Builders of machine tools and transfer lines buy feed-axis motors from dealers, who stock them against breakdowns. They need an AC servo motor with a holding brake and a position encoder. It drives a ball screw directly and keeps a vertical axis up when the power fails. We are a specialist motor maker and will build 4,000 a year. A dealer's price of €1,400 leaves us a factory cost of €480.

The motor replaces others on existing machines:

- **Mounting:** 180 mm square face, four M12 bolts on a 200 mm circle put in from the motor's side, spigot 114.3 h7 by 3.2 mm.
- **Shaft end:** 35 mm across, 76 mm usable, shoulder 3 mm in front of the face, 10 x 8 x 60 key, M12 end thread.
- **Cables:** plugs for MIL-C-5015 receptacles 24-10 (power) and 20-29 (encoder).
- **Amplifier:** 200 V three-phase, 16.7 A continuous, 42 A peak; 24 V for the brake. It reads 8,192 pulses a turn and an index on three RS-422 pairs, which must carry rotor-position signals for the first 0.2 s.

Our winding machine has a 2.4 mm needle, and we have no staff to insert coils by hand. Dealers must be able to change the encoder without opening the motor itself.

| Need | Target or limit |
|---|---|
| Output | 1.8 kW at 1,500 rpm; 11.5 N m continuous, 28.7 N m peak; 3,000 rpm top |
| Load at shaft tip | 1,176 N radial, 490 N axial |
| Bearing life at that load | 20,000 h at 1,500 rpm |
| Brake, without current | holds 40 N m |
| Length behind mounting face | 240 mm |
| Height above shaft axis | 160 mm |
| Mass, for one fitter to lift | 22 kg |
| Protection | IP67, except at the shaft's opening |
| Surroundings | 0 to 40 °C, coolant splash |

**Design reasoning**

## What the shaft and brake ask

The radial load acts 101.5 mm in front of the front bearing's middle, and the bearings are 135.5 mm apart. The rear bearing therefore carries 1,176 x 101.5 / 135.5 = 881 N, and the front one 2,057 N. The brake's torque runs through rear housing, frame and flange, so those joints must take more than the motor's own 28.7 N m.

## Choices that set the layout

| Choice | Taken | Weighed against it | Why that loses |
|---|---|---|---|
| Winding | One coil on each of 12 teeth | 24 slots, coils spanning three | The coils span 47 mm at 60 mm radius, so end turns rise about 24 mm against 13. That adds 22 mm before the bundle's thickness, and hand insertion. |
| Frame | Extrusion, sawn | Die casting | Draft of 1° over 97 mm changes the bore by 3.4 mm, all to be cut away, and the die is large. The cost aim decides for the extrusion. |
| Housings | Aluminium | Grey iron | About 3.4 kg of aluminium becomes 9.0 kg, and the motor 25.3 kg. |
| Brake | Behind the rotor | In front of it | Its disc could not be changed without drawing the rotor. |
| Encoder | Own bearings, sprung mount | Disc on the motor shaft | Lines lie 58 µm apart; 20 µm of play in the rear bearing's sliding seat is a third of that. |

From front to rear come flange, stator, brake, rear bearing and encoder. The bearing's boss reaches 10 mm into the brake body, which saves that length. Both receptacles stand upright on top.

## Torque from 16.7 A

The rotor has eight poles and is 95 mm across in a 96.6 mm bore. Stack and rotor are 55 mm long. I estimate 0.95 T in the gap. Flux per pole is 0.95 x 0.0958 x 0.055 / 4 = 1.25 mWb. With 90 turns, a winding factor of 0.866 and a skew factor of 0.966, the motor gives 3/√2 x 4 x 90 x 0.866 x 0.966 x 0.00125 = 0.80 N m/A. That is 13.4 N m at 16.7 A and 33.6 N m at 42 A, both cold. Warm magnets lose about 0.11% per kelvin. At 100 °C, which I assume for frame and shaft, 13.4 x (1 - 0.0011 x 80) = 12.2 N m and likewise 30.6 N m remain. A 50 mm stack would save under 1 kg, but leave only 11.1 and 27.8 N m there: too little. At 3,000 rpm the winding makes about 145 V, which leaves room below 200 V.

Two rows of magnets are offset by 7.5°, half the 15° cogging period. Sintered cores locate them between ribs. Slot mouths of 3.5 mm pass the 2.4 mm needle.

## Holding a steel stator in aluminium

The stator is 0.2 mm larger than the frame's 160 mm bore. Aluminium outgrows steel by 11.4 x 10^-6 per kelvin, so the grip ends 110 K above room temperature, at about 130 °C. At 100 °C, 0.05 mm remains. The frame goes on at 200 °C.

The frame's uneven wall is pulled out of round by this fit. Its registers and end faces are therefore finish-turned afterwards from the stator's bore. They are 166 H7 and hold both bearings in line.

Notches in the frame's corners leave 14.4 mm between each M12 bolt's axis and the metal. The M10 body screws sit beside the notches.

## Shaft and bearings

The 6209 in front is clamped and takes axial load both ways. The 6206 behind slides, because frame and shaft differ by 135.5 x 11.4 x 10^-6 x 80 = 0.12 mm at 100 °C. It runs in a steel liner, since an aluminium seat would open round it. The front seat has no liner and opens by 85 x 11.4 x 10^-6 x 80 = 0.08 mm. Its clamp of about 6 kN holds some 1.8 kN by friction, against 2,057 N, so the flange needs a liner too; it isn't in the model yet.

A wave washer adds 120 N to a forward pull, so the front bearing sees 610 N axially. Its equivalent load is about 2.32 kN against a catalogue rating of 33 kN: (33 / 2.32)^3 million turns, or 32,000 h. The C45 shaft bends most at the 35 mm shoulder: 1,176 x 76 / 4,209 = 21 MPa. A notch factor of 5 makes that 105, of about 200 that C45 bears in rotating bending.

## The brake

Twelve springs of 78 N press on two faces of 55.75 mm mean radius. With friction of 0.45 they hold 936 x 0.45 x 2 x 0.05575 = 47 N m, so I rate the brake at 43. The disc's spline is 64 mm across inside and passes over the 62 mm bearing, so rear housing and brake go on as one unit. Spacers are picked for a gap of 0.25 mm.

## An encoder that can be changed

The encoder has its own housing, two small bearings, a 2,048-line disc and a detector that divides by four. A 0.4 mm spring plate stops it turning but gives with the motor shaft. A 2 mm pin in the motor shaft enters a slot in the encoder shaft, and the plate's two screws sit 5° away from facing each other, so the encoder fits at one angle only. The screws' 0.2 mm of play at 36 mm radius lets it turn by 0.3°. Jigs preset the encoder, and set the rotor cores to the pin and the stator to the frame. With four pole pairs, an error of 2° costs 1 - cos 8° = 1% of the torque. The main board has to send the pole signals first, then the pulses; its line driver and changeover aren't drawn yet.

## Pieces and processes

| Pieces | Material | Process and what it asks |
|---|---|---|
| Flange, retainer, rear housing, encoder cover, connector box | A380 | Die cast: draft, cored walls, 0.5 mm stock on most machined faces |
| Frame | 6063-T6 | Extruded: fins and screw ports along the axis |
| Laminations | M400-50A | Progressive die |
| Shaft, brake hub, bearing liner | C45 | Turned; spline hobbed, bearing seats ground |
| Rotor cores | Sintered steel | Pressed; only the bore is turned |
| Brake body, plates, disc | S235 | Turned or laser-cut |
| End insulators; dust ring | PBT-GF30; PC | Injection moulded |
| Lead bush | Silicone | Moulded |
| Encoder housing; encoder shaft | 6061-T6; 303 | Turned |

Bearings, magnets, wave washers, linings, receptacles, code disc and electronic parts are bought.

## Leads and sealing

Three phase leads and two brake leads pass through a bushed slot in the frame into the connector box. The brake's connector is under a lid on the rear housing. Encoder wires run half round the encoder, which gives slack for lifting the cover. O-rings seal both registers, and flat nitrile gaskets seal box, lid, cover and receptacles.

## Assembly and service

1. Wind the stator, shrink it into the frame, then finish the seats.
2. Build the rotor into the flange and guide it into the stator.
3. Stand the motor shaft down and lower the rear housing with its brake. Feed the brake 24 V to free the disc, and turn the shaft until the spline enters.
4. Fit box and encoder, turning the encoder shaft by its flats until its slot drops over the pin. Then lift the brake, turn the motor and compare the pole signals with the winding's voltage: up to 8° apart passes, which is 2° of the shaft.

An encoder change needs only the cover, plug, shield lug, centre screw and two wing screws. An encoder set by hand would need the brake lifted, and a vertical axis would fall if its prop slipped. This one therefore comes preset and fits at one angle only, so that the brake stays on; how closely that lines it up with magnets and winding has to be tested.

## Check against the brief

| Target | Verdict |
|---|---|
| 1.8 kW; 11.5 and 28.7 N m | Not shown: with magnets at 100 °C, 12.2 and 30.6 N m pass by under a tenth, on an estimated field; to be tested |
| 3,000 rpm | To be tested; about 145 V of 200 |
| Shaft load | Shaft met by calculation: 105 of 200 MPa; front bearing's seat open |
| Bearing life, 20,000 h | Fatigue life 32,000 h by calculation; the grease's life at 100 °C is needed from its maker |
| Brake, 40 N m | Met by calculation: 47 N m at least friction |
| Length, 240 mm | Met: 219.3 |
| Height, 160 mm | Met: 143.1 |
| Mass, 22 kg | Met: 19.7 |
| Mounting, shaft end, plugs | Met: 13.5 mm holes on 200 mm, spigot 114.275 to 114.3 by 3.2 mm, shaft 35 by 76 mm, shells 24-10 and 20-29; the cables' pin order must be asked of the buyer |
| Amplifier signals | Not shown without the driver; then to be tested |
| IP67 except at the shaft | To be tested |
| 0 to 40 °C, coolant splash | To be tested, with the winding's heat |
| Needle winding | Met: 3.5 mm mouths and 3.3 mm between coils, for 2.4 mm |
| Encoder change | Met: preset, and fitted with the brake on; how closely the keyed fit lines up is to be tested |
| €480 | Not costed; extruded frame and machine-wound coils serve it, but quotes must come before release |

Weak spots:

- Only the bearing's own seals close the shaft opening; the retainer has a seat for an optional lip seal. Whether coolant there calls for it is a question to the buyer.
- No sensor watches the winding's temperature, so overload protection rests with the amplifier. Unless the buyer confirms that its trip suits this winding, a thermistor must go in.
- The spring plate puts an estimated 90 N on the encoder's bearing when the motor shaft moves under load. Rated at 1.56 kN, it still lasts 58,000 h.
- Lining wear widens the brake's gap. The pull at 0.4 mm, hot and on low voltage, is an estimated 1,270 N against 936 N of springs, still to be tested. The gap at which linings are renewed has yet to be laid down.

## What holds up release

The flange's liner and the main board's driver must be drawn, the field at 42 A worked out, and quotes taken. Two things then have to be measured: the torque with magnets at 100 °C, and how closely the preset encoder lines up with magnets and winding. If the torque falls short, the stack must grow.

design.py (build123d, millimetres) builds the pieces and their assembly, and ends with product, the parts list, where each made piece names the folder of its shop programs. Its other words: bodies: what moves as one, the first standing still; joins: how the copies of a body hold; joints: a tree, each at 0 in the pose drawn; after: joints that move first; stops: copies that meet at the end of a range; springs: their two ends; cables: drawn only; order: each copy with the way it comes from, and how far; show: about six seconds of the product at work; stands: false if it is held, hung or bolted down; mounted: what a wall, door or bench holds; yearly: how many are made in a year; spec: the ratings, loads, sizes and flows of such a product; drives: what moves each axis; tools: tool points with their payload; tolerances: datums, sizes and fits that matter, by piece. Part 1 of 3:

FILE: design.py
"""AC servo motor, 1.8 kW at 1500 rpm, 180 mm flange, with a spring-applied brake and an optical encoder.

Pieces on the motor's axis have z along it toward the rear and y upward. A name that ends in _AT is a depth behind the mounting face.
"""

import functools
import math

from build123d import *


STOCK = 0.5  # on cast faces that are machined
DRAFT = 1
CORE_DRAFT = 2.5
WEB = 2  # skin that closes a cored hole until it is cut
LEAD_IN = 0.5
EDGE_BREAK = 0.4  # on cut edges that a hand meets
GASKET = 1  # nitrile sheet, free
GASKET_GAP = 0.8  # squeezed by a fifth
PITCH = {2: 0.4, 2.5: 0.45, 3: 0.5, 4: 0.7, 5: 0.8, 10: 1.5, 12: 1.75}
TAP_DRILL = {2: 1.6, 2.5: 2.05, 3: 2.5, 4: 3.3, 5: 4.2, 10: 8.5, 12: 10.2}
CLEAR = {2: 2.2, 2.5: 2.7, 3: 3.4, 4: 4.5, 5: 5.5, 10: 11}
POINT = 140  # carbide drills


def polar(radius, angle):
    return radius * math.cos(math.radians(angle)), radius * math.sin(math.radians(angle))


def ring_of(circle, count, start=0):
    return [polar(circle / 2, start + 360 / count * k) for k in range(count)]


def corners(x, y):
    return [(x, y), (-x, y), (-x, -y), (x, -y)]


FLANGE, FLANGE_T, FLANGE_CORNERS, FLANGE_R = 180, 18, 230, 20
MOUNT_HOLE, MOUNT_HOLES = 13.5, ring_of(200, 4, 45)
SPIGOT, SPIGOT_H = 114.29, 3.2
RELIEF_IN, RELIEF_OUT, RELIEF_DEEP = 122, 155, 0.8
BOLT_HOLES = ring_of(181, 4, 30)  # M10, flange and rear housing to frame
BOLT_SINK, BOLT_SINK_DEEP, LOCK_WASHER_T = 17.5, 10.5, 2.5
FLANGE_WALL, FLANGE_RIB, FLANGE_RIB_AT = 6, 4, 20
RIM, POCKETS_FROM, CORE_R, MOUNT_BOSS, BOLT_BOSS = 3, 167.6, 1.2, 21, 23.5  # what stays round the pockets in the joint faces

# Registers of flange and rear housing in the frame, each with a 160 x 2 O-ring that its groove stretches by 2%
REGISTER, REGISTER_PLAY, REGISTER_H, REGISTER_IN = 166, 0.02, 7, 159  # H7/h7: they hold the two bearings in line
O_FLOOR, O_CORD, O_GROOVE, O_LAND = 163, 2, 2.65, 2.2
O_MOUTH, O_RAMP = 167.5, 2  # the frame's lead-in: 20 degrees, and wider than the ring

# Ball bearings: bore, outside, width, inner ring's outside, outer ring's inside
FRONT_BEARING, FRONT_BEARING_AT = (45, 85, 19, 57.6, 74), 13  # 6209
REAR_BEARING, REAR_BEARING_AT = (30, 62, 16, 40.3, 52), 150  # 6206
ENCODER_BEARING, ENCODER_BEARING_AT = (15, 24, 5, 17.9, 21.6), 177  # 6802
FRONT_LIP_AT, FRONT_LIP, FRONT_LIP_T = FRONT_BEARING_AT + FRONT_BEARING[2], 76, 3

# Bearing retainer, with the seat for an optional 45 x 62 x 8 lip seal
RETAINER_AT, RETAINER_T, RETAINER, RETAINER_ROOM = -2, 10, 107.4, 108  # 1 behind the shaft's shoulder, so that a hub runs clear
CLAMP_GAP = 0.3  # under its rim, so that the screws (1.5 N m) clamp the bearing's outer ring
RETAINER_SEAT_AT = RETAINER_AT + RETAINER_T + CLAMP_GAP
RETAINER_H = FRONT_BEARING_AT - RETAINER_AT
RETAINER_SCREWS, RETAINER_SINK, RETAINER_SINK_DEEP, RETAINER_BOSS = ring_of(95, 4, 45), 9.4, 5.4, 13
RETAINER_THREAD = (5, 12.5, 14.5)  # size, depth of thread, depth of drill
RETAINER_STEP, RETAINER_STEP_DEEP = 77, 2
SEAL_SEAT, SEAL_DEEP, SEAL_WALL, SHAFT_HOLE = 62, 8, 2.5, 46
POCKET_IN, POCKET_OUT, POCKET_DEEP, POCKET_RIB = 83, 101, 6, 2.6

# Frame
FRAME_AT, FRAME_L = FLANGE_T, 97
HALF, SHOULDER, SLOPE = 89.5, 55, 66  # to the sides, to the notches, to the ends of a notch's slope
FINS, FIN_PITCH, FIN_TIP, FIN_TAPER, FIN_ROOT, FIN_DEEP, FIN_SHALLOW = 15, 7.5, 2.4, 2, 171, 15, 2.5
FLUTE_PITCH, FLUTE_W, FLUTE_DEEP = 2, 1, 0.45
GROOVE_IN, GROOVE_W, GROOVE_DEEP = 28, 4, 3
FRAME_RAW_BORE, FRAME_BORE, RAW_PORT = 157, 158, 7
BOLT_THREAD = 26
LEAD_SLOT_AT, LEAD_SLOT_L, LEAD_SLOT_W, LEAD_SLOT_R = 100, 13, 16, 3.5
BUSH_WALL, BUSH_SQUEEZE, BUSH_L, BUSH_COLLAR = 1, 0.2, 10.5, 1.5
LABEL_AT, LABEL_L, LABEL_W, LABEL_T = 38, 26, 36, 0.2

# Stator: 12 slots, one coil on each tooth
STACK_AT, SHEET, SHEETS = 38, 0.5, 110
STACK = SHEET * SHEETS
STATOR, STATOR_FIT, STATOR_BORE = 160, 0.2, 96.6  # the frame goes on at 200 C, and grips up to 130 C: at 100 C still with 275 N m
SLOTS, FIRST_TOOTH, TOOTH_W, SLOT_MOUTH, TIP_BACK, SLOT_FLOOR = 12, 15, 13.5, 3.5, 51, 70
HALF_SLOT = math.radians(180 / SLOTS)
PEG_CIRCLE, PEGS, FIRST_PEG = 144, 4, FIRST_TOOTH + 30
PEG, PEG_SLOT_W, PEG_SLOT_L = 2.85, 3, 3.8  # the slots point to the axis: their flanks centre the end insulator, and their length takes up its shrinkage
WELD_NOTCH, WELD_NOTCHES = 4, ring_of(STATOR + 1, 6, FIRST_TOOTH)
LINER_T, WEDGE_W, WEDGE_T = 0.3, 12.8, 0.8
SEPARATOR_L, SEPARATOR_T = 73, 1
CAP_T, CAP_CROWN, CAP_WALL, CAP_IN, CAP_OUT, CAP_WALL_H, CAP_PEG_L = 2.5, 3.2, 2, 98.2, 150.4, 9, 3  # 2.5 of creepage to the stack
COIL_IN, COIL_OUT, COIL_APART = 52.3, 69.5, 1.7  # a lane of 3.3 stays between two coils, for the winder's 2.4 needle

# Rotor: 8 poles, two rows of crowned magnets out of line against cogging
POLES, SKEW, CORE_FLATS, CORE_RIBS, CORE_BORE, CORE_FIT = 8, 7.5, 85, 92.4, 50, 0.05
ROW, STOP_T = STACK / 2, 1
ROW_AT = (STACK_AT - STOP_T / 2, STACK_AT + ROW + STOP_T / 2)
MAGNET_W, MAGNET_T, MAGNET_EDGE, MAGNET_PLAY, BAND_T = 30, 4.5, 1.4, 0.2, 0.5
ROTOR_PINS = ring_of(68, 2)
SPRING_PIN_D, SPRING_PIN_L, SPRING_PIN_WALL, SPRING_PIN_CHAMFER, SPRING_PIN_SLOT = 4, 30, 0.8, 0.75, 0.48  # ISO 8752, as driven in

# Shaft: 35 mm end with a DIN 6885 keyway and an M12 end tap
SHAFT_OUT, SHAFT_END, SHOULDER_AT, SEAL_LAND, SHAFT_TURN = 79, 35, -3, 44.8, 165
KEY_W, KEY_H, KEY_DEEP, KEY_L, KEYWAY_L = 10, 8, 5, 60, 62
KEYWAY_W = KEY_W - 0.02  # P9
END_THREAD = (12, 25, 30)
COLLAR, WAIST, HUB_SEAT, JOURNAL_END_AT, STUB, STUB_END_AT = 54, 48, 35, 170, 10, 185
STUB_THREAD = (4, 11, 13.5)
BEARING_FIT = 0.01  # k5
# DIN 471 circlips by shaft: thickness, groove diameter, groove width, lug height, back width, lug width, gap, plier hole
CIRCLIPS = {45: (1.75, 42.5, 1.85, 6.7, 4.7, 5, 5.6, 2.5), 35: (1.5, 33, 1.6, 5.6, 3.9, 5, 5, 2.5), 30: (1.5, 28.6, 1.6, 5, 3.5, 4, 4.2, 2), 15: (1, 14.3, 1.1, 3.6, 2.2, 3.4, 3.3, 1.7)}

# Rear housing, with depths from its joint face
HOUSING_AT = FRAME_AT + FRAME_L
PLATE_T, DRUM, DRUM_KNEE, DRUM_END, HOUSING_L, HOUSING_WALL = 5, 170.2, 36, 154, 50, 5
BOSS_L, BOSS_IN, BOSS_END, BLOCK_OUT, BLEND = 42, 28, 6, 45.5, 2.4
REAR_FINS, REAR_FIN_T, REAR_FIN_END, REAR_FIN_DRAFT = 11, 3, 165, 0.75
PAD_W, PAD_L, LID_SEAT = 48, 44.5, 90.5
LID_MID, LID_L, LID_W, LID_T = 24, 39, 46, 1.2
LID_SCREWS, LID_THREAD = corners(14.8, 17.5), (3, 8.2, 9.5)
WINDOW_W, WINDOW_L, WINDOW_R, WINDOW_DEEP = 24, 29, 4.5, 15
NECK_L, COVER_PILOT, COVER_PILOT_IN, COVER_PILOT_H, NECK_HOLE = 60, 83, 76, 4, 40
BEARING_BOSS, LINER_OUT, LINER_FRONT, LINER_LIP, LINER_HOLE, LINER_FIT = 75, 68, 32, 2.2, 51, 0.09
REAR_WAVE, ENCODER_WAVE, WAVE_PRESS = (61.2, 52.3, 0.7, 2.8), (23.6, 19.6, 0.2, 1.5), 0.2  # wave washers: outside, inside, thickness, fitted height
WAVE_AT = REAR_BEARING_AT + REAR_BEARING[2]
LINER_BACK = WAVE_AT + REAR_WAVE[3] + LINER_LIP - HOUSING_AT

# Brake
BRAKE, BRAKE_BORE, BRAKE_AT, BRAKE_L, BRAKE_CIRCLE, BRAKE_GAP = 146, 64, 131, 26, 131, 0.25
BRAKE_RECESS, BRAKE_RECESS_FROM = 76.5, 15.5  # for the housing's bearing boss
BRAKE_SEAT = BRAKE_AT + BRAKE_L - HOUSING_AT
BRAKE_MOUNTS, BRAKE_SINK, BRAKE_SINK_DEEP, BRAKE_THREAD = ring_of(BRAKE_CIRCLE, 3), 9.5, BRAKE_L - 8, (5, 9.2, 11)
SPACERS, SPACER, SPACER_THREAD = ring_of(BRAKE_CIRCLE, 3, 60), 8.5, (5, 11, 13)
SPRINGS = ring_of(BRAKE_CIRCLE, 6, 20) + ring_of(BRAKE_CIRCLE, 6, 40)
SPRING_OUT, SPRING_WIRE, SPRING_TURNS, SPRING_FREE, SPRING_POCKET, SPRING_DEEP = 8.5, 1.3, 11, 31.2, 9, 20
GROOVE_COIL_IN, GROOVE_COIL_OUT = 91, 119  # as deep as the spring pockets
ARMATURE_T, FIXED_T, FIXED_HOLE = 7.75, 5.75, 76.5
DISC, DISC_T, LINING_IN, LINING_T = 121, 2.75, 102, 1  # its rim runs 0.75 inside the three spacers
ARMATURE_AT = BRAKE_AT - BRAKE_GAP - ARMATURE_T
DISC_AT = ARMATURE_AT - LINING_T - DISC_T
SPACER_AT = DISC_AT - LINING_T
HUB_AT, HUB_L, HUB_BOSS, HUB_TEETH_L, HUB_TEETH_LEAD, HUB_KEY_L, HUB_KEYWAY = 109, 20, 50, 8, 1.2, 18, 20.8
MODULE, TEETH, BACKLASH = 2, 34, 0.12
SOCKET_SEAT, BRAKE_LEAD_AT, BRAKE_LEAD_HOLE, SOCKET_SCREW_AT, SOCKET_THREAD = 72, 140.5, 5, 149, (3, 7, 8.3)

# Connector box: x toward the rear from the receptacle's axis, z upward
BOX_AT, BOX_H, BOX_W, BOX_FRONT, BOX_REAR, BOX_R, BOX_DRAFT = 84, 31, 50, -25, 23.2, 3, 1.2
BOX_END, BOX_RIB_W, FOOT_T = HOUSING_AT - BOX_AT, 23, 4
FOOT_SEAT, FOOT_SEAT_DEEP = 7, 0.4  # bare metal under the toothed washers, which earth the box
FOOT_SCREWS, FRAME_THREAD = [(26.8, 18), (26.8, -18)], (3, 5.2, 6.3)
BOX_WALL, BOX_TOP, BOX_BOSS, BOX_BOSS_L = 3, 4, 6.4, 10
EARTH_SCREW, EARTH_THREAD = (-4.5, -17), (4, 6.8, 8)  # on bare metal

# MIL-C-5015 box receptacles, class E: base, pitch and size of its holes, thread, height of shell and pins, mouth, barrel behind the base, hole in the pad
POWER = dict(base=44.5, holes=34.9, bolt=3.7, thread=38.1, high=21, pins=17.5, mouth=33.8, barrel=34.9, hole=35.5)  # shell 24, insert 24-10
SIGNAL = dict(base=38, holes=29.4, bolt=3.1, thread=31.75, high=20, pins=14.5, mouth=27.6, barrel=28.6, hole=29.5)  # shell 20, insert 20-29
BASE_T, BARREL_L, INSERT_FACE, CUP_L, SHELL_PITCH = 2.5, 7, 4, 4, 25.4 / 18
POWER_PIN, POWER_PINS = 3.6, [*ring_of(18, 6), (0, 0)]
SIGNAL_PIN, SIGNAL_PINS = 1.6, [*ring_of(19, 11, 90), *ring_of(9.4, 5, 90), (0, 0)]
POWER_SCREWS, SIGNAL_SCREWS = (corners(size["holes"] / 2, size["holes"] / 2) for size in (POWER, SIGNAL))
RECEPTACLE_THREAD, SIGNAL_THREAD, SEMS_WASHER = (3, 7, 8.3), (3, 4.9, 5.9), 0.8
BONDED_SEAL, BONDED_SEAL_T = 7.5, 1  # under the two screws that pass through the box

# Encoder cover, with depths from its joint face
COVER_AT = HOUSING_AT + NECK_L + GASKET_GAP
COVER_L, COVER, COVER_IN, COVER_END = 43.5, 89, 83.4, 3.5
COVER_COLLAR, COVER_COLLAR_L = 97, 14
COVER_SCREWS, COVER_LUG, COVER_LUG_L, COVER_THREAD = ring_of(106, 4, 45), 11, 8, (4, 8.4, 10)
TOWER_W, TOWER_TOP, SIGNAL_AT = 43, 66.2, 199
TOWER_ROOM = [(18.5, 20), (18.5, 59.2, 1.5), (10.5, 59.2, 1), (10.5, 62.5, 1.5), (-10.5, 62.5, 1.5), (-10.5, 59.2, 1), (-18.5, 59.2, 1.5), (-18.5, 20)]
COVER_FIN_PITCH, COVER_FIN_OUT, COVER_FIN_T, COVER_BLEND = 8.7, 50.5, 3.4, 1.3
RIB_FIRST, RIB_STEP, RIB_T = 28.25, 9.5, 3

# Encoder
ENCODER, ENCODER_AT, ENCODER_NOSE, ENCODER_BOSS, ENCODER_LIP = 64, 175.5, 30, 47, 22.6
TETHER_AT, TETHER_T, TETHER_OUT, TETHER_IN, TETHER_TAB = HOUSING_AT + NECK_L + COVER_PILOT_H, 0.4, 60, 54, 7.4
TETHER_CIRCLE, TETHER_ANGLES, SHIELD_TURN = 72, (0, 175), 215  # the wings' screws don't face each other, so the encoder fits one way only
TETHER_WINGS, TETHER_TABS, TETHER_THREAD = [polar(TETHER_CIRCLE / 2, a) for a in TETHER_ANGLES], ring_of(39, 2, 90), (3, 6.6, 7.8)
SHIELD_SCREW = polar(TETHER_CIRCLE / 2, SHIELD_TURN)
WING_AT = TETHER_AT + TETHER_T
ENCODER_PLATE_AT, ENCODER_FACE_AT, RING_STEP, RING_LAP, RING_IN, RING_PLAY = 182, 189, 1.5, 1.2, 61.2, 0.4
POSTS, POST_L, POST_THREAD = ring_of(53.6, 3, 90), 12, 2.5
BOARD_T, MAIN_BOARD_HOLE = 1.6, 13
MAIN_BOARD_AT = ENCODER_FACE_AT + POST_L
SENSOR_BOARD = [(-16, -13.5, 1), (-16, -25, 1), (-6, -29.5, 3), (6, -29.5, 3), (16, -25, 1), (16, -13.5, 1)]
SENSOR_SCREWS, SENSOR_THREAD = [(12.5, -22.5), (-12.5, -22.5)], 2
# 2048 lines lie 58 um apart. Light that is parallel within 1.5 degrees blurs them by 26 um across the gap, which leaves 70% of their contrast.
TRACK, DETECTOR, READ_GAP = (0, -19), (7, 5, 1.5), 0.5
CODE_DISC, CODE_HOLE, CODE_T, CODE_FLANGE = 45, 14, 1, 24
CODE_AT = ENCODER_FACE_AT + BOARD_T + DETECTOR[2] + READ_GAP
SPINDLE_AT, SPINDLE_END_AT, SPINDLE_SHOULDER = 172, 207, 17.5
DOWEL, DOWEL_L, DOWEL_IN, DOWEL_AT, DOWEL_SLOT_W, DOWEL_SLOT_L = 2, 5, 2, 173.5, 2.04, 2.9  # on one side of the motor shaft's stub: it sets the encoder shaft's angle
SPINDLE_NECK, SPINDLE_FLATS, SPINDLE_FLATS_L = 11, 9, 3.5  # a spanner turns it until its slot meets the pin, and holds it against the centre screw
HOLDER, HOLDER_ARM, HOLDER_SPREAD, HOLDER_T = 9, 3.5, 65, 2.5
EMITTER, EMITTER_L, EMITTER_RIM, EMITTER_PITCH = 5, 6, 1, 2.54
HEADER_MID, HEADER, PLUG_OUT = (-19, 4), (7.6, 18, 4.8), 3  # JST PH, 8 ways, mouth toward -x
LINK_MID, LINK_WAYS, LINK_PITCH, LINK_PIN, LINK_HOLE = (0, -26.8), 9, 1.27, 0.45, 0.65  # the stacking connector between the boards
LINK_W, LINK_SOCKET_H, LINK_ENTERS = 2.2, 4.4, 3
LINK_NETS = ["+5V", "U", "V", "W", "GND", "A", "B", "Z", "LED"]
LINK_PINS = [(LINK_MID[0] + LINK_PITCH * (k - (LINK_WAYS - 1) / 2), LINK_MID[1]) for k in range(LINK_WAYS)]


def outline(points):
    """A closed sketch through (x, y) or (x, y, corner radius)."""
    with BuildSketch() as sketch:
        Polygon(*[p[:2] for p in points], align=None)
        for x, y, radius in (p for p in points if len(p) == 3):
            fillet(sketch.vertices().sort_by_distance((x, y, 0))[0], radius)
    return sketch.sketch


def section(points):
    """The sketch of a turned shape, through (diameter, z) or (diameter, z, corner radius)."""
    return Plane.XZ * outline([(p[0] / 2, *p[1:]) for p in points])


def level(z, sketch):
    return Pos(0, 0, z) * sketch


def narrower(length, draft):
    """What a diameter loses over a drafted length."""
    return 2 * length * math.tan(math.radians(draft))


def drilled(d, deep):
    """A blind hole from z = 0 toward +z, with the drill's point."""
    with BuildPart() as hole:
        revolve(section([(0, 0), (d, 0), (d, deep), (0, deep + d / 2 / math.tan(math.radians(POINT / 2)))]), Axis.Z)
    return hole.part


def tapped(size, thread, drill):
    with BuildPart() as hole:
        add(drilled(TAP_DRILL[size], drill))
        Cylinder(size / 2, thread, align=RISING)
    return hole.part


def pin(d, deep, draft=CORE_DRAFT):
    """A tapered core pin or boss from z = 0 toward +z."""
    with BuildPart() as cone:
        Cone(d / 2, (d - narrower(deep, draft)) / 2, deep, align=RISING)
    return cone.part


def drafted(sketch, length, draft, radius):
    """A boss or core that narrows from its sketch toward +z, and is rounded at its end."""
    with BuildPart(mode=Mode.PRIVATE) as boss:
        extrude(sketch, length, dir=(0, 0, 1), taper=draft)
        fillet(boss.edges().group_by(Axis.Z)[-1], radius)
    return boss.part


def up(points, z):
    return [Location((x, y, z)) for x, y in points]


def down(points, z):
    return [Location((x, y, z), (180, 0, 0)) for x, y in points]


def top_face(height, z):
    """A face on top of a piece that lies along z: x toward the rear, z upward."""
    return Plane(origin=(0, height, z), x_dir=(0, 0, 1), z_dir=(0, 1, 0))


def register(face, way):
    """The outside of a register from its tip to its face, with its lead-in."""
    d = REGISTER - REGISTER_PLAY
    return [(d - 0.6, face + way * REGISTER_H), (d, face + way * (REGISTER_H - LEAD_IN)), (d, face)]


def o_groove(face, way):
    return [(d, face + way * z) for d, z in ((REGISTER + 1, O_LAND), (O_FLOOR, O_LAND), (O_FLOOR, O_LAND + O_GROOVE), (REGISTER + 1, O_LAND + O_GROOVE))]


RISING = (Align.CENTER, Align.CENTER, Align.MIN)
SWING = 244  # clears the corners of the flange


# ---------------------------------------------------------------- flange and retainer

FLANGE_SPIGOT = [(SPIGOT - 1, -SPIGOT_H), (SPIGOT, LEAD_IN - SPIGOT_H), (SPIGOT, 0)]
FLANGE_BORE = [(RETAINER_ROOM + 0.6, -SPIGOT_H), (RETAINER_ROOM, 0.3 - SPIGOT_H), (RETAINER_ROOM, RETAINER_SEAT_AT), (FRONT_BEARING[1] + 1, RETAINER_SEAT_AT),
               (FRONT_BEARING[1], RETAINER_SEAT_AT + LEAD_IN), (FRONT_BEARING[1], FRONT_LIP_AT), (FRONT_LIP, FRONT_LIP_AT), (FRONT_LIP, FRONT_LIP_AT + FRONT_LIP_T + 1)]


def flange_plan():
    """The outline at the die's parting, behind the back face; it narrows toward the front."""
    with BuildSketch() as square:
        Rectangle(FLANGE, FLANGE)
        Circle(FLANGE_CORNERS / 2, mode=Mode.INTERSECT)
        fillet(square.vertices(), FLANGE_R)
    return square.sketch


def flange_rim(z, more=0):
    """The outline of the machined face at depth z, inside its edge break; more: an offset outward."""
    return flange_plan().wire().offset_2d(more - EDGE_BREAK - narrower(FLANGE_T + STOCK - z, DRAFT) / 2)


@functools.cache
def flange_casting():
    back, tip, hub_end = FLANGE_T + STOCK, FLANGE_T + REGISTER_H + STOCK, FRONT_LIP_AT + FRONT_LIP_T
    shelf = RETAINER_SEAT_AT + 4.5
    with BuildPart() as casting:
        with BuildSketch(Plane.XY.offset(back)):
            add(flange_plan())
        extrude(amount=-(back + STOCK), taper=DRAFT)
        revolve(section([(0, 0), (0, -SPIGOT_H - STOCK), (SPIGOT + 0.8, -SPIGOT_H - STOCK), (SPIGOT + 1.2, 0)]), Axis.Z)
        revolve(section([(0, FLANGE_T), (REGISTER + 1.2, FLANGE_T), (REGISTER + 0.8, tip), (0, tip)]), Axis.Z)
        # the back is cored round the bearing hub, and ribbed
        revolve(section([(95.6, tip + 1), (96.6, shelf, 1.5), (116, shelf, 1.5), (116.6, FLANGE_WALL, 1.5), (REGISTER_IN - 1.6, FLANGE_WALL, 2), (REGISTER_IN, tip + 1)]), Axis.Z, mode=Mode.SUBTRACT)
        revolve(section([(0, tip), (95.68, tip), (94.9, hub_end, 1), (0, hub_end)]), Axis.Z)
        with BuildSketch(Plane.XY.offset(FLANGE_WALL - 1)):
            with PolarLocations(63, 8):
                Rectangle(36, FLANGE_RIB)
        extrude(amount=FLANGE_RIB_AT - FLANGE_WALL + 1, taper=2)
        with Locations(*up(RETAINER_SCREWS, shelf - 1)):
            add(pin(11, 13))
        with BuildSketch(Plane.XY.offset(FLANGE_WALL)):
            add(flange_plan())
            offset(amount=-RIM - CORE_R)
            Circle(POCKETS_FROM / 2 + CORE_R, mode=Mode.SUBTRACT)
            for holes, boss in ((MOUNT_HOLES, MOUNT_BOSS), (BOLT_HOLES, BOLT_BOSS)):
                with Locations(*holes):
                    Circle(boss / 2 + CORE_R, mode=Mode.SUBTRACT)
            with PolarLocations(0, 2, 45, 180):
                Rectangle(FLANGE_CORNERS, FLANGE_RIB + 2 * CORE_R, mode=Mode.SUBTRACT)
            offset(amount=CORE_R - narrower(back - FLANGE_WALL, 2) / 2)
        extrude(amount=back - FLANGE_WALL, taper=-2, mode=Mode.SUBTRACT)
        # the front: relief ring, the retainer's room and the bearing bore, shut by the web that takes the sprue
        revolve(section([(RELIEF_IN - 1, -1), (RELIEF_IN + 0.6, RELIEF_DEEP), (RELIEF_OUT - 0.6, RELIEF_DEEP), (RELIEF_OUT + 1, -1)]), Axis.Z, mode=Mode.SUBTRACT)
        revolve(section([(0, -5), (RETAINER_ROOM - 0.6, -5), (RETAINER_ROOM - 1.4, RETAINER_SEAT_AT - STOCK, 1), (FRONT_BEARING[1] - 0.6, RETAINER_SEAT_AT - STOCK),
                         (FRONT_BEARING[1] - 1.8, FRONT_LIP_AT - STOCK, 1), (0, FRONT_LIP_AT - STOCK)]), Axis.Z, mode=Mode.SUBTRACT)
        with Locations(*up(RETAINER_SCREWS, RETAINER_SEAT_AT - STOCK)):
            add(pin(TAP_DRILL[5] - 0.2, RETAINER_THREAD[1]), mode=Mode.SUBTRACT)
        with Locations(*up(MOUNT_HOLES, -STOCK)):
            add(pin(MOUNT_HOLE - 0.8, (back + STOCK - WEB) / 2), mode=Mode.SUBTRACT)
        with Locations(*down(MOUNT_HOLES, back)):
            add(pin(MOUNT_HOLE - 0.8, (back + STOCK - WEB) / 2), mode=Mode.SUBTRACT)
        with Locations(*up(BOLT_HOLES, -STOCK)):
            add(pin(BOLT_SINK - 0.8, BOLT_SINK_DEEP), mode=Mode.SUBTRACT)
        with Locations(*down(BOLT_HOLES, back)):
            add(pin(CLEAR[10] - 0.8, back - BOLT_SINK_DEEP + STOCK - WEB), mode=Mode.SUBTRACT)
    return casting.part


def make_flange():
    tip = FLANGE_T + REGISTER_H
    with BuildPart() as flange:
        add(flange_casting())
        revolve(section([(SWING, -6), (SWING, 0), *FLANGE_SPIGOT[::-1], *FLANGE_BORE, (0, FLANGE_BORE[-1][1]), (0, -6)]), Axis.Z, mode=Mode.SUBTRACT)
        revolve(section([(REGISTER_IN - 2, tip), *register(FLANGE_T, 1), (SWING, FLANGE_T), (SWING, tip + 2), (REGISTER_IN - 2, tip + 2)]), Axis.Z, mode=Mode.SUBTRACT)
        revolve(section(o_groove(FLANGE_T, 1)), Axis.Z, mode=Mode.SUBTRACT)
        with Locations(*down(MOUNT_HOLES, 0)):
            Hole(MOUNT_HOLE / 2)
        with Locations(*down(BOLT_HOLES, 0)):
            CounterBoreHole(CLEAR[10] / 2, BOLT_SINK / 2, BOLT_SINK_DEEP, FLANGE_T)
        with Locations(*up(RETAINER_SCREWS, RETAINER_SEAT_AT)):
            add(tapped(*RETAINER_THREAD), mode=Mode.SUBTRACT)
        for z, inward in ((0, 1), (FLANGE_T, -1)):  # the rim's two edges are broken at 45 degrees
            with BuildPart(mode=Mode.SUBTRACT):
                extrude(level(z, Face(Wire.make_circle(SWING / 2))), 1, dir=(0, 0, inward))
                extrude(level(z + inward, Face(flange_rim(z, 1))), 1, dir=(0, 0, -inward), taper=45, mode=Mode.SUBTRACT)
        for holes, d in ((MOUNT_HOLES, MOUNT_HOLE), (BOLT_HOLES, BOLT_SINK)):
            with Locations(*holes):
                add(pin(d + 2 * EDGE_BREAK, 2 * EDGE_BREAK, 45), mode=Mode.SUBTRACT)
    return flange.part


RETAINER_PILOT = [(FRONT_BEARING[1] - 1.05, RETAINER_H), (FRONT_BEARING[1] - 0.05, RETAINER_H - LEAD_IN), (FRONT_BEARING[1] - 0.05, RETAINER_T)]
SEAL_FLOOR = RETAINER_STEP_DEEP + SEAL_DEEP
RETAINER_BORE = [(SEAL_SEAT + 2, RETAINER_STEP_DEEP - LEAD_IN), (SEAL_SEAT, RETAINER_STEP_DEEP + LEAD_IN), (SEAL_SEAT, SEAL_FLOOR), (SHAFT_HOLE, SEAL_FLOOR), (SHAFT_HOLE, SEAL_FLOOR + SEAL_WALL + 1)]


@functools.cache
def retainer_casting():
    seat, back = RETAINER_T + STOCK, RETAINER_H + STOCK
    with BuildPart() as casting:
        revolve(section([(0, SEAL_FLOOR - STOCK), (SEAL_SEAT - 1.4, SEAL_FLOOR - STOCK, 0.8), (SEAL_SEAT - 0.7, RETAINER_STEP_DEEP), (RETAINER_STEP, RETAINER_STEP_DEEP, 1.2), (RETAINER_STEP + 1, 0, 0.6),
                         (RETAINER - 0.6, 0, 0.8), (RETAINER, seat), (FRONT_BEARING[1] + 1.2, seat), (FRONT_BEARING[1] + 0.8, back), (FRONT_LIP, back),
                         (FRONT_LIP - 1, RETAINER_STEP_DEEP + 3.5, 1.2), (SEAL_SEAT + 6, RETAINER_STEP_DEEP + 3.5, 1.2), (SEAL_SEAT + 5, SEAL_FLOOR + SEAL_WALL, 1.5), (0, SEAL_FLOOR + SEAL_WALL)]), Axis.Z)
        with BuildSketch() as pockets:
            Circle(POCKET_OUT / 2)
            Circle(POCKET_IN / 2, mode=Mode.SUBTRACT)
            with PolarLocations(0, 2, 0, 180):
                Rectangle(RETAINER, POCKET_RIB, mode=Mode.SUBTRACT)
            with PolarLocations(0, 2, 45, 180):
                Rectangle(RETAINER, RETAINER_BOSS, mode=Mode.SUBTRACT)
            fillet(pockets.vertices(), 1.5)
        add(drafted(pockets.sketch, POCKET_DEEP, 5, 0.7), mode=Mode.SUBTRACT)
        with Locations(*up(RETAINER_SCREWS, 0)):
            add(pin(RETAINER_SINK, RETAINER_SINK_DEEP, 3), mode=Mode.SUBTRACT)
    return casting.part


def make_retainer():
    with BuildPart() as retainer:
        add(retainer_casting())
        revolve(section([(0, RETAINER_H), *RETAINER_PILOT, (RETAINER + 2, RETAINER_T), (RETAINER + 2, RETAINER_H + 2), (0, RETAINER_H + 2)]), Axis.Z, mode=Mode.SUBTRACT)
        revolve(section([(0, RETAINER_BORE[0][1]), *RETAINER_BORE, (0, RETAINER_BORE[-1][1])]), Axis.Z, mode=Mode.SUBTRACT)
        with Locations(*RETAINER_SCREWS):
            Hole(CLEAR[5] / 2)
    return retainer.part


# ---------------------------------------------------------------- frame

def cross():
    """The outline that frame and rear housing share: a square with a notch in each corner."""
    quarter = [(HALF, SHOULDER, 1.2), (SLOPE, SHOULDER), (SHOULDER, SLOPE), (SHOULDER, HALF, 1.2)]
    return outline([(*tuple(Vector(p[:2]).rotate(Axis.Z, 90 * k))[:2], *p[2:]) for k in range(4) for p in quarter])


def fin_gap(y):
    """The gap between two fins of the +x side; it stays shallow over the screw port."""
    over_port = abs(y - BOLT_HOLES[0][1]) < FIN_PITCH
    deep = FIN_SHALLOW if over_port else min(HALF - math.sqrt((FIN_ROOT / 2) ** 2 - (abs(y) - 2) ** 2), FIN_DEEP)
    mouth = (FIN_PITCH - FIN_TIP) / 2
    root = mouth - narrower(deep, FIN_TAPER) / 2
    return outline([(HALF + 1, y - mouth - 1), (HALF + 1, y + mouth + 1), (HALF, y + mouth + 0.4), (HALF - 0.4, y + mouth), (HALF - deep, y + root, 1.2),
                    (HALF - deep, y - root, 1.2), (HALF - 0.4, y - mouth), (HALF, y - mouth - 0.4)])


def flutes(start, end, count):
    """Places of the fine grooves on the face from start to end, which has the metal on its left."""
    start, end = Vector(start), Vector(end)
    way = (end - start).normalized()
    angle = math.degrees(math.atan2(way.Y, way.X))
    return [Location((start + end) / 2 + way * FLUTE_PITCH * (k - (count - 1) / 2), (0, 0, angle)) for k in range(count)]


@functools.cache
def frame_section():
    """The extruded section. The underside repeats the top"""
    with BuildSketch() as profile:
        add(cross())
        with PolarLocations(0, 2):
            add([fin_gap(FIN_PITCH * (k + 1 - FINS / 2)) for k in range(FINS - 1)], mode=Mode.SUBTRACT)
        with PolarLocations(0, 2):
            for side in (1, -1):
                with Locations((side * (GROOVE_IN + GROOVE_W / 2), HALF)):
                    RectangleRounded(GROOVE_W, 2 * GROOVE_DEEP, 0.8, mode=Mode.SUBTRACT)
        vee = outline([(-FLUTE_W / 2, 0), (0, -FLUTE_DEEP), (FLUTE_W / 2, 0), (0, FLUTE_DEEP)])
        notch = flutes((HALF, SHOULDER), (SLOPE, SHOULDER), 10) + flutes((SLOPE, SHOULDER), (SHOULDER, SLOPE), 7) + flutes((SHOULDER, SLOPE), (SHOULDER, HALF), 10)
        strip_in, strip_out = GROOVE_IN + GROOVE_W, SHOULDER - 4
        strips = flutes((strip_out, HALF), (strip_in, HALF), 9) + flutes((-strip_in, HALF), (-strip_out, HALF), 9)
        with Locations(*[Rot(0, 0, 90 * k) * place for k in range(4) for place in notch], *[Rot(0, 0, 180 * k) * place for k in range(2) for place in strips]):
            add(vee, mode=Mode.SUBTRACT)
        Circle(FRAME_RAW_BORE / 2, mode=Mode.SUBTRACT)
        with Locations(*BOLT_HOLES):
            Circle(RAW_PORT / 2, mode=Mode.SUBTRACT)
    return profile.sketch


def frame_mouth(face, way, bore):
    """A register's seat, from the frame's end inward to the bore."""
    deep = REGISTER_H + LEAD_IN
    return [(O_MOUTH, face), (REGISTER, face + way * O_RAMP), (REGISTER, face + way * deep), (bore + 1, face + way * deep), (bore, face + way * (deep + 1))]


FRAME_REAR = [*frame_mouth(FRAME_L, -1, STATOR), (STATOR, STACK_AT - FRAME_AT), (FRAME_BORE, STACK_AT - FRAME_AT - 1)]  # the stack stops on the cone
FRAME_FRONT = frame_mouth(0, 1, FRAME_BORE)
BOX_SCREWS = FOOT_SCREWS + POWER_SCREWS[1:3]  # the receptacle's front screws go on into the frame


def make_frame():
    top = top_face(HALF, BOX_AT - FRAME_AT)
    with BuildPart() as frame:
        extrude(frame_section(), FRAME_L)
        revolve(section([(0, FRAME_L), *FRAME_REAR, *FRAME_FRONT[::-1], (0, 0)]), Axis.Z, mode=Mode.SUBTRACT)
        with Locations(*BOLT_HOLES):
            Hole(TAP_DRILL[10] / 2)
        with Locations(*up(BOLT_HOLES, 0), *down(BOLT_HOLES, FRAME_L)):
            Cylinder(10 / 2, BOLT_THREAD, align=RISING, mode=Mode.SUBTRACT)
        with BuildSketch(top):
            with Locations((LEAD_SLOT_AT - BOX_AT, 0)):
                RectangleRounded(LEAD_SLOT_L, LEAD_SLOT_W, LEAD_SLOT_R)
        extrude(amount=-12, mode=Mode.SUBTRACT)
        with Locations(*[top * place for place in down(BOX_SCREWS, 0)]):
            add(tapped(*FRAME_THREAD), mode=Mode.SUBTRACT)
        with Locations(top * down([EARTH_SCREW], 0)[0]):
            add(tapped(*EARTH_THREAD), mode=Mode.SUBTRACT)
    return frame.part


def make_label():
    with BuildPart() as label:
        with BuildSketch():
            RectangleRounded(LABEL_L, LABEL_W, 1)
        extrude(amount=LABEL_T)
    return label.part


# ---------------------------------------------------------------- rear housing and lid

def keyhole(more=0, top=TOWER_TOP, lugs=True, drum=COVER_COLLAR):
    """The outline of the joint between rear housing and encoder cover."""
    with BuildSketch() as joint:
        Circle(drum / 2 + more)
        add(outline([(-TOWER_W / 2 - more, 0), (TOWER_W / 2 + more, 0), (TOWER_W / 2 + more, top + more, 1.5), (-TOWER_W / 2 - more, top + more, 1.5)]))
        if lugs:
            with PolarLocations(0, 2, 45, 180):
                SlotCenterToCenter(2 * math.hypot(*COVER_SCREWS[0]), COVER_LUG + 2 * more)
    return joint.sketch


def cover_room():
    with BuildSketch() as room:
        Circle(COVER_IN / 2)
        add(outline(TOWER_ROOM))
    return room.sketch


WINDOW_WEB = REGISTER_IN / 2 + 1.5
HOUSING_SEAT = [(BRAKE + 1.05, BRAKE_SEAT - 5), (BRAKE + 0.05, BRAKE_SEAT - 4.5), (BRAKE + 0.05, BRAKE_SEAT), (BRAKE_CIRCLE - 16, BRAKE_SEAT)]
HOUSING_BORE = [(LINER_OUT + 2, LINER_FRONT - LEAD_IN), (LINER_OUT, LINER_FRONT + LEAD_IN), (LINER_OUT, LINER_BACK), (NECK_HOLE, LINER_BACK), (NECK_HOLE, NECK_L + COVER_PILOT_H + 1)]
HOUSING_PILOT = [(COVER_PILOT - 1, NECK_L + COVER_PILOT_H), (COVER_PILOT, NECK_L + COVER_PILOT_H - LEAD_IN), (COVER_PILOT, NECK_L)]


def window_core():
    """What the slide forms under the lid, down to a web: the window, a recess on each side, and leads for the threads."""
    top = top_face(LID_SEAT + 1.2, LID_MID)
    with BuildPart() as core:
        with BuildSketch(top):
            RectangleRounded(WINDOW_L - 0.8, WINDOW_W - 0.8, WINDOW_R)
            RectangleRounded(WINDOW_L - 9, LID_W - 6, 2)
        extrude(amount=WINDOW_WEB - top.origin.Y, taper=3)
        with Locations(*[top * place for place in down(LID_SCREWS, 0)]):
            add(pin(TAP_DRILL[3], 8.5, 2))
    return core.part


def joint_pocket(x0, x1, y0, y1, r=CORE_R):
    """A cored pocket in the joint face, between the register and the rim."""
    with BuildSketch() as pocket:
        add(outline([(x0 + r, y0 + r), (x1 - r, y0 + r), (x1 - r, y1 - r), (x0 + r, y1 - r)]))
        Circle(POCKETS_FROM / 2 + r, mode=Mode.SUBTRACT)
        offset(amount=r)
    return level(-STOCK, pocket.sketch)


@functools.cache
def housing_casting():
    face, tip, floor = -STOCK, -REGISTER_H - STOCK, HOUSING_L - HOUSING_WALL
    pilot_end, pad_top = NECK_L + COVER_PILOT_H + STOCK, LID_SEAT + 1.1
    with BuildPart() as fins:
        with BuildSketch(Plane.XY.offset(PLATE_T - 1)):
            with PolarLocations(0, 2):
                with Locations(*[(72, FIN_PITCH * (k - (FINS - 1) / 2)) for k in range(REAR_FINS)]):
                    Rectangle(44, REAR_FIN_T)
        extrude(amount=HOUSING_L - PLATE_T + 1, taper=REAR_FIN_DRAFT)
        revolve(section([(0, 0), (2 * HALF - 0.6, 0), (2 * HALF - 1.8, DRUM_KNEE), (REAR_FIN_END, HOUSING_L), (0, HOUSING_L)]), Axis.Z, mode=Mode.INTERSECT)
    with BuildPart() as casting:
        extrude(level(face, cross()), PLATE_T - face, taper=DRAFT)
        revolve(section([(0, 0), (REGISTER + 1.2, 0), (REGISTER + 0.8, tip), (0, tip)]), Axis.Z)
        revolve(section([(0, PLATE_T - 1), (DRUM, PLATE_T - 1), (DRUM - narrower(DRUM_KNEE - PLATE_T, DRAFT), DRUM_KNEE), (DRUM_END, HOUSING_L), (0, HOUSING_L)]), Axis.Z)
        with PolarLocations(0, 4):  # bolt bosses
            add(drafted(level(face, outline([(SHOULDER + 1, BOSS_IN), (HALF, BOSS_IN, BLEND), (HALF, SHOULDER, BLEND), (SHOULDER + 1, SHOULDER)])), BOSS_L - face, DRAFT, 1.2))
        add(drafted(level(face, outline([(BOSS_IN, SHOULDER), (BLOCK_OUT, SHOULDER), (BLOCK_OUT, HALF, BLEND), (BOSS_IN, HALF, BLEND)])), HOUSING_L - 0.5 - face, DRAFT, 1.2))
        add(drafted(level(face, outline([(-PAD_W / 2, SHOULDER), (PAD_W / 2, SHOULDER), (PAD_W / 2, pad_top), (-PAD_W / 2, pad_top)])), PAD_L - face, DRAFT, 0.6))
        add(fins.part)
        # the neck that carries the encoder
        extrude(level(HOUSING_L - 1, keyhole(0.4)), NECK_L + STOCK - HOUSING_L + 1, taper=1.5)
        revolve(section([(0, NECK_L), (COVER_PILOT + 1.2, NECK_L), (COVER_PILOT + 0.8, pilot_end), (0, pilot_end)]), Axis.Z)
        with BuildSketch(Plane.XY.offset(pilot_end)):
            Circle(COVER_PILOT_IN / 2)
            with Locations(*[Location((*polar(TETHER_CIRCLE / 2, a), 0), (0, 0, a)) for a in (*TETHER_ANGLES, SHIELD_TURN)]):
                SlotCenterToCenter(1, 6.4, mode=Mode.SUBTRACT)
        extrude(amount=NECK_L - pilot_end, taper=4, mode=Mode.SUBTRACT)
        extrude(level(NECK_L + STOCK, outline([(-17.5, 49, 2), (17.5, 49, 2), (17.5, 62, 2), (-17.5, 62, 2)])), -10, taper=3, mode=Mode.SUBTRACT)
        with Locations(*up(BRAKE_MOUNTS, HOUSING_L - 1)):
            add(pin(11.5, 7.5, 5))
        with Locations((0, 0, NECK_L - 1)):  # a hollow boss for the sprue, drilled out later
            add(pin(NECK_HOLE - 16, COVER_PILOT_H + 1, 5))
        # the brake's room, the bearing boss, and ribs with the brake's seats
        revolve(section([(0, tip - 1), (REGISTER_IN, tip - 1), (REGISTER_IN - 1.5, DRUM_KNEE - 1.5, 3), (DRUM_END - 7.6, floor, 3), (COVER + 1, floor, 2), (COVER - 0.4, LINER_BACK, 1.5),
                         (BEARING_BOSS + 1.6, LINER_BACK, 1.5), (BEARING_BOSS, LINER_FRONT), (LINER_OUT - 0.6, LINER_FRONT), (LINER_OUT - 1.8, LINER_BACK - STOCK, 1),
                         (NECK_HOLE - 22, LINER_BACK - STOCK), (NECK_HOLE - 24, NECK_L), (0, NECK_L)]), Axis.Z, mode=Mode.SUBTRACT)
        with BuildPart(mode=Mode.SUBTRACT):  # a recess under the block
            extrude(level(DRUM_KNEE - 3, outline([(BOSS_IN + RIM, 45), (BLOCK_OUT - RIM, 45), (BLOCK_OUT - RIM, HALF), (BOSS_IN + RIM, HALF)])), floor - DRUM_KNEE + 3, taper=3)
            with Locations((0, 0, DRUM_KNEE - 3)):
                add(pin(REGISTER_IN - 1.6, floor - DRUM_KNEE + 3, 3), mode=Mode.INTERSECT)
        for start, end, root in ((BEARING_BOSS / 2 - 1, COVER / 2 + 3, LINER_BACK + 1), (COVER / 2, BRAKE / 2 + 2.5, floor + 1)):
            with BuildSketch(Plane.XY.offset(BRAKE_SEAT + 0.8)):
                with PolarLocations((start + end) / 2, 6):
                    Rectangle(end - start, 2.6)
            extrude(amount=root - BRAKE_SEAT - 0.8, taper=-2)
        with Locations(*down(BRAKE_MOUNTS, floor + 1)):
            add(pin(11.5, floor + 1 - BRAKE_SEAT + STOCK, 3))
        with BuildPart():  # lugs that centre the brake
            revolve(section([(BRAKE - 1.4, floor), (BRAKE - 0.6, BRAKE_SEAT - 5), (REGISTER_IN + 2, BRAKE_SEAT - 5), (DRUM_END - 2, floor)]), Axis.Z)
            with BuildSketch(Plane.XY.offset(floor)):
                with PolarLocations(75, 3):
                    Rectangle(20, 5)
            extrude(amount=BRAKE_SEAT - 6 - floor, taper=3, mode=Mode.INTERSECT)
        # cores that keep the walls even
        with PolarLocations(0, 4):
            add(extrude(joint_pocket(SHOULDER, HALF - RIM, BOSS_IN + RIM, SHOULDER - RIM), BOSS_L - BOSS_END - face, taper=1.5, mode=Mode.PRIVATE), mode=Mode.SUBTRACT)
        extrude(joint_pocket(BOSS_IN + RIM, BLOCK_OUT - RIM, SHOULDER, HALF - RIM, 2), HOUSING_L - 4 - face, taper=1.5, mode=Mode.SUBTRACT)
        extrude(joint_pocket(RIM - PAD_W / 2, PAD_W / 2 - RIM, SHOULDER, HALF - 2), PLATE_T - face, taper=4, mode=Mode.SUBTRACT)
        with Locations(*up(BRAKE_MOUNTS, BRAKE_SEAT - STOCK)):
            add(pin(TAP_DRILL[5] - 0.2, BRAKE_THREAD[2]), mode=Mode.SUBTRACT)
        with Locations(*down(COVER_SCREWS, NECK_L + STOCK)):
            add(pin(TAP_DRILL[4] - 0.1, COVER_THREAD[2], 2), mode=Mode.SUBTRACT)
        add(window_core(), mode=Mode.SUBTRACT)
    return casting.part


def make_rear_housing():
    top, neck = top_face(LID_SEAT, LID_MID), NECK_L + COVER_PILOT_H
    with BuildPart() as housing:
        add(housing_casting())
        revolve(section([(0, -REGISTER_H), *register(0, -1), (SWING, 0), (SWING, -10), (0, -10)]), Axis.Z, mode=Mode.SUBTRACT)
        revolve(section(o_groove(0, -1)), Axis.Z, mode=Mode.SUBTRACT)
        revolve(section([*HOUSING_SEAT, (HOUSING_SEAT[-1][0], HOUSING_SEAT[0][1])]), Axis.Z, mode=Mode.SUBTRACT)
        revolve(section([(0, HOUSING_BORE[0][1]), *HOUSING_BORE, (0, HOUSING_BORE[-1][1])]), Axis.Z, mode=Mode.SUBTRACT)
        revolve(section([(0, neck), *HOUSING_PILOT, (SWING, NECK_L), (SWING, neck + 2), (0, neck + 2)]), Axis.Z, mode=Mode.SUBTRACT)
        with BuildSketch(top):
            Rectangle(2 * HOUSING_L + 10, PAD_W + 2)
        extrude(amount=3, mode=Mode.SUBTRACT)
        with BuildSketch(top):
            RectangleRounded(WINDOW_L, WINDOW_W, WINDOW_R)
        extrude(amount=-WINDOW_DEEP, mode=Mode.SUBTRACT)
        with Locations(*[top * place for place in down(LID_SCREWS, 0)]):
            add(tapped(*LID_THREAD), mode=Mode.SUBTRACT)
        with Locations(*up(BOLT_HOLES, BOSS_L)):
            Hole(CLEAR[10] / 2, BOSS_END + 1)
        with Locations(*up(BRAKE_MOUNTS, BRAKE_SEAT)):
            add(tapped(*BRAKE_THREAD), mode=Mode.SUBTRACT)
        with Locations(*down(COVER_SCREWS, NECK_L)):
            add(tapped(*COVER_THREAD), mode=Mode.SUBTRACT)
        with Locations(*down([*TETHER_WINGS, SHIELD_SCREW], neck)):
            add(tapped(*TETHER_THREAD), mode=Mode.SUBTRACT)
    return housing.part


def make_lid():
    with BuildPart() as lid:
        with BuildSketch():
            RectangleRounded(LID_L, LID_W, 2)
            with Locations(*LID_SCREWS):
                Circle(CLEAR[3] / 2, mode=Mode.SUBTRACT)
        extrude(amount=LID_T)
    return lid.part


# ---------------------------------------------------------------- connector box and encoder cover

def box_plan(inset=0, foot=False):
    """The box's outline at its base, with the rib behind it or the whole foot."""
    side, rib, front, rear, end = BOX_W / 2 - inset, BOX_RIB_W / 2 - inset, BOX_FRONT + inset, BOX_REAR - inset, BOX_END - inset
    half = [(front, side, BOX_R), (end, side, 2)] if foot else [(front, side, BOX_R), (rear, side, BOX_R), (rear, rib), (end, rib, 1.5)]
    return outline([*half[::-1], *[(p[0], -p[1], *p[2:]) for p in half]])

@functools.cache
def box_casting():
    ceiling = BOX_H - BOX_TOP
    with BuildPart() as casting:
        extrude(level(-STOCK, box_plan()), BOX_H + 2 * STOCK, taper=BOX_DRAFT)
        extrude(level(-STOCK, box_plan(foot=True)), FOOT_T + FOOT_SEAT_DEEP + STOCK, taper=BOX_DRAFT)
        add(drafted(level(-STOCK, box_plan(BOX_WALL)), ceiling + STOCK, 1.8, 0.6), mode=Mode.SUBTRACT)
        for x, y in POWER_SCREWS:  # bosses, run into the corners
            near, far_x, far_y = abs(x) - BOX_BOSS / 2, (BOX_REAR if x > 0 else -BOX_FRONT) - 1.8, BOX_W / 2 - 1.8
            corner = [(near, near, BOX_BOSS / 2), (far_x, near), (far_x, far_y, 2), (near, far_y)]
            extrude(level(BOX_H - BOX_BOSS_L, outline([(math.copysign(p[0], x), math.copysign(p[1], y), *p[2:]) for p in corner])), BOX_BOSS_L - BOX_TOP + 1, dir=(0, 0, 1), taper=-CORE_DRAFT)
        with Locations(*down(POWER_SCREWS, BOX_H + STOCK)):
            add(pin(TAP_DRILL[3], 7, 2), mode=Mode.SUBTRACT)
    return casting.part


def make_connector_box():
    with BuildPart() as box:
        add(box_casting())
        split(bisect_by=Plane.XY, keep=Keep.TOP)
        split(bisect_by=Plane.XY.offset(BOX_H), keep=Keep.BOTTOM)
        with Locations((0, 0, BOX_H)):
            Cylinder(POWER["hole"] / 2, 2 * BOX_TOP + 2, mode=Mode.SUBTRACT)
        with Locations(*BOX_SCREWS):
            Hole(CLEAR[3] / 2)
        with Locations(*up(FOOT_SCREWS, FOOT_T)):
            Cylinder(FOOT_SEAT / 2, FOOT_T, align=RISING, mode=Mode.SUBTRACT)
        with Locations(*down(POWER_SCREWS[::3], BOX_H)):
            add(tapped(*RECEPTACLE_THREAD), mode=Mode.SUBTRACT)
    return box.part


@functools.cache
def cover_casting():
    face, top = -STOCK, TOWER_TOP + 1.1
    rib_angles = [RIB_FIRST + RIB_STEP * k for k in range(3)]
    rib_angles += [180 - a for a in rib_angles] + [-RIB_FIRST - RIB_STEP * k for k in range(14)]  # those underneath
    with BuildPart() as casting:
        extrude(level(face, keyhole(top=top, lugs=False, drum=COVER)), COVER_L - face, taper=DRAFT)
        extrude(level(face, keyhole(top=top, lugs=False)), COVER_COLLAR_L - face, taper=DRAFT)
        extrude(level(face, keyhole(top=top)), COVER_LUG_L - face, taper=DRAFT)
        with BuildSketch(Plane.XY.offset(face)):
            with GridLocations(1, COVER_FIN_PITCH, 1, 5):
                RectangleRounded(2 * COVER_FIN_OUT, COVER_FIN_T, COVER_BLEND)
        extrude(amount=COVER_L - face, taper=DRAFT)
        with BuildSketch(Plane.XY.offset(COVER_COLLAR_L - 1)):
            with Locations(*[Location((*polar(COVER / 2, a), 0), (0, 0, a)) for a in rib_angles]):
                RectangleRounded(COVER_COLLAR - COVER - 0.8, RIB_T, COVER_BLEND)
        extrude(amount=COVER_L - COVER_COLLAR_L + 1, taper=DRAFT)
        add(drafted(level(face, cover_room()), COVER_L - COVER_END - face, 1.4, 0.5), mode=Mode.SUBTRACT)
    return casting.part


def make_encoder_cover():
    top = top_face(TOWER_TOP, SIGNAL_AT - COVER_AT)
    with BuildPart() as cover:
        add(cover_casting())
        split(bisect_by=Plane.XY, keep=Keep.TOP)
        split(bisect_by=top, keep=Keep.BOTTOM)
        with BuildSketch(top):
            Circle(SIGNAL["hole"] / 2)
        extrude(amount=-12, mode=Mode.SUBTRACT)
        with Locations(*[top * place for place in down(SIGNAL_SCREWS, 0)]):
            add(tapped(*SIGNAL_THREAD), mode=Mode.SUBTRACT)
        with Locations(*COVER_SCREWS):
            Hole(CLEAR[4] / 2)
    return cover.part


# ---------------------------------------------------------------- shaft

def circlip_groove(shaft, start):
    _, floor, wide, *_ = CIRCLIPS[shaft]
    return [(shaft + 1, start), (floor, start), (floor, start + wide), (shaft + 1, start + wide)]


STACK_END_AT, CORE_END_AT, HUB_END_AT = STACK_AT + STACK, ROW_AT[1] + ROW, HUB_AT + HUB_L
FRONT_SEAT, CORE_SEAT, REAR_SEAT = FRONT_BEARING[0] + BEARING_FIT, CORE_BORE + CORE_FIT, REAR_BEARING[0] + BEARING_FIT
FRONT_GROOVE_AT = FRONT_BEARING_AT - CIRCLIPS[45][2]


def shaft_front(grind=0):
    """From the output end to the collar; grind is the stock on each ground diameter."""
    end, land, seat = SHAFT_END + grind, SEAL_LAND + grind, FRONT_SEAT + grind
    return [(end - 2, -SHAFT_OUT), (end, 1 - SHAFT_OUT), (end, SHOULDER_AT, 1), (land - 1, SHOULDER_AT), (land, SHOULDER_AT + LEAD_IN), (land, FRONT_GROOVE_AT + 0.5),
            (seat, FRONT_BEARING_AT - 0.5), (seat, FRONT_LIP_AT), (COLLAR, FRONT_LIP_AT)]


def shaft_rear(grind=0):
    """From the encoder's stub to the collar"""
    stub, journal, hub, core = STUB - 0.02 + grind, REAR_SEAT + grind, HUB_SEAT - 0.02 + grind, CORE_SEAT + grind
    return [(stub - 1, STUB_END_AT), (stub, STUB_END_AT - LEAD_IN), (stub, JOURNAL_END_AT), (journal - 1, JOURNAL_END_AT), (journal, JOURNAL_END_AT - LEAD_IN), (journal, REAR_BEARING_AT),
            (hub - 1, REAR_BEARING_AT), (hub, REAR_BEARING_AT - LEAD_IN), (hub, HUB_AT), (WAIST - 1, HUB_AT), (WAIST, HUB_AT - LEAD_IN), (WAIST, CORE_END_AT + 2), (core, CORE_END_AT), (core, ROW_AT[0]), (COLLAR, ROW_AT[0])]


SHAFT_GROOVES = [(45, FRONT_GROOVE_AT), (35, HUB_END_AT), (30, WAVE_AT)]
KEYWAY_END_AT, HUB_KEY_AT = KEYWAY_L - SHAFT_OUT, HUB_AT + HUB_L / 2
KEY_FLOOR = SHAFT_END / 2 - KEY_DEEP
END_SINK, STUB_SINK = 14, 5.5


def make_shaft():
    with BuildPart() as shaft:
        revolve(section([(0, -SHAFT_OUT), *shaft_front(), *shaft_rear()[::-1], (0, STUB_END_AT)]), Axis.Z)
        for size, start in SHAFT_GROOVES:
            revolve(section(circlip_groove(size, start)), Axis.Z, mode=Mode.SUBTRACT)
        with BuildSketch(top_face(KEY_FLOOR, 0)):
            with Locations((KEYWAY_END_AT - KEYWAY_L, 0)):  # it runs out at the tip
                SlotOverall(2 * KEYWAY_L, KEYWAY_W)
            with Locations((HUB_KEY_AT, 0)):
                SlotOverall(HUB_KEY_L, KEYWAY_W)
        extrude(amount=KEY_H, mode=Mode.SUBTRACT)
        with Locations((0, 0, -SHAFT_OUT)):
            add(tapped(*END_THREAD), mode=Mode.SUBTRACT)
            add(pin(END_SINK, 2, 30), mode=Mode.SUBTRACT)  # the grinding centre
        with Locations(*down([(0, 0)], STUB_END_AT)):
            add(tapped(*STUB_THREAD), mode=Mode.SUBTRACT)
            add(pin(STUB_SINK, 1.5, 30), mode=Mode.SUBTRACT)
        with Locations(top_face(STUB / 2, DOWEL_AT) * down([(0, 0)], 0)[0]):
            add(drilled(DOWEL - 0.01, 4), mode=Mode.SUBTRACT)  # reamed; it opens into the thread's drill hole, short of the centre screw
    return shaft.part


# ---------------------------------------------------------------- receptacles and screws, bought

def insert_line(size):
    """The insert's outside, with the collar that holds it in the shell."""
    d = size["barrel"] - 3
    return [(d, -BARREL_L), (d, -4), (d + 1.2, -4), (d + 1.2, -2), (d, -2), (d, INSERT_FACE)]


def make_receptacle_shell(size):
    d, high = size["thread"], size["high"]
    crests = [high - 2.2 - SHELL_PITCH * k for k in range(int((high - BASE_T - 4) / SHELL_PITCH) + 1)][::-1]
    coupling = [p for z in crests for p in ((d - 1.5, z - SHELL_PITCH / 2), (d, z - 0.1), (d, z + 0.1))]  # 18 threads an inch, for the cable's plug
    with BuildPart() as shell:
        with BuildSketch():
            RectangleRounded(size["base"], size["base"], 4)
            with Locations(*corners(size["holes"] / 2, size["holes"] / 2)):
                Circle(size["bolt"] / 2, mode=Mode.SUBTRACT)
        extrude(amount=BASE_T)
        revolve(section([(0, -BARREL_L), (size["barrel"], -BARREL_L), (size["barrel"], 1), (d - 2.6, 1), (d - 2.6, BASE_T + 1), *coupling, (d - 1.8, high - 1.3), (d - 1.8, high), (0, high)]), Axis.Z)
        revolve(section([(0, -BARREL_L), *insert_line(size), (size["mouth"], INSERT_FACE), (size["mouth"], high), (0, high)]), Axis.Z, mode=Mode.SUBTRACT)
        with Locations((0, -size["mouth"] / 2, INSERT_FACE)):  # the key
            Box(2.2, 2, high - INSERT_FACE - 0.5, align=RISING)
    return shell.part
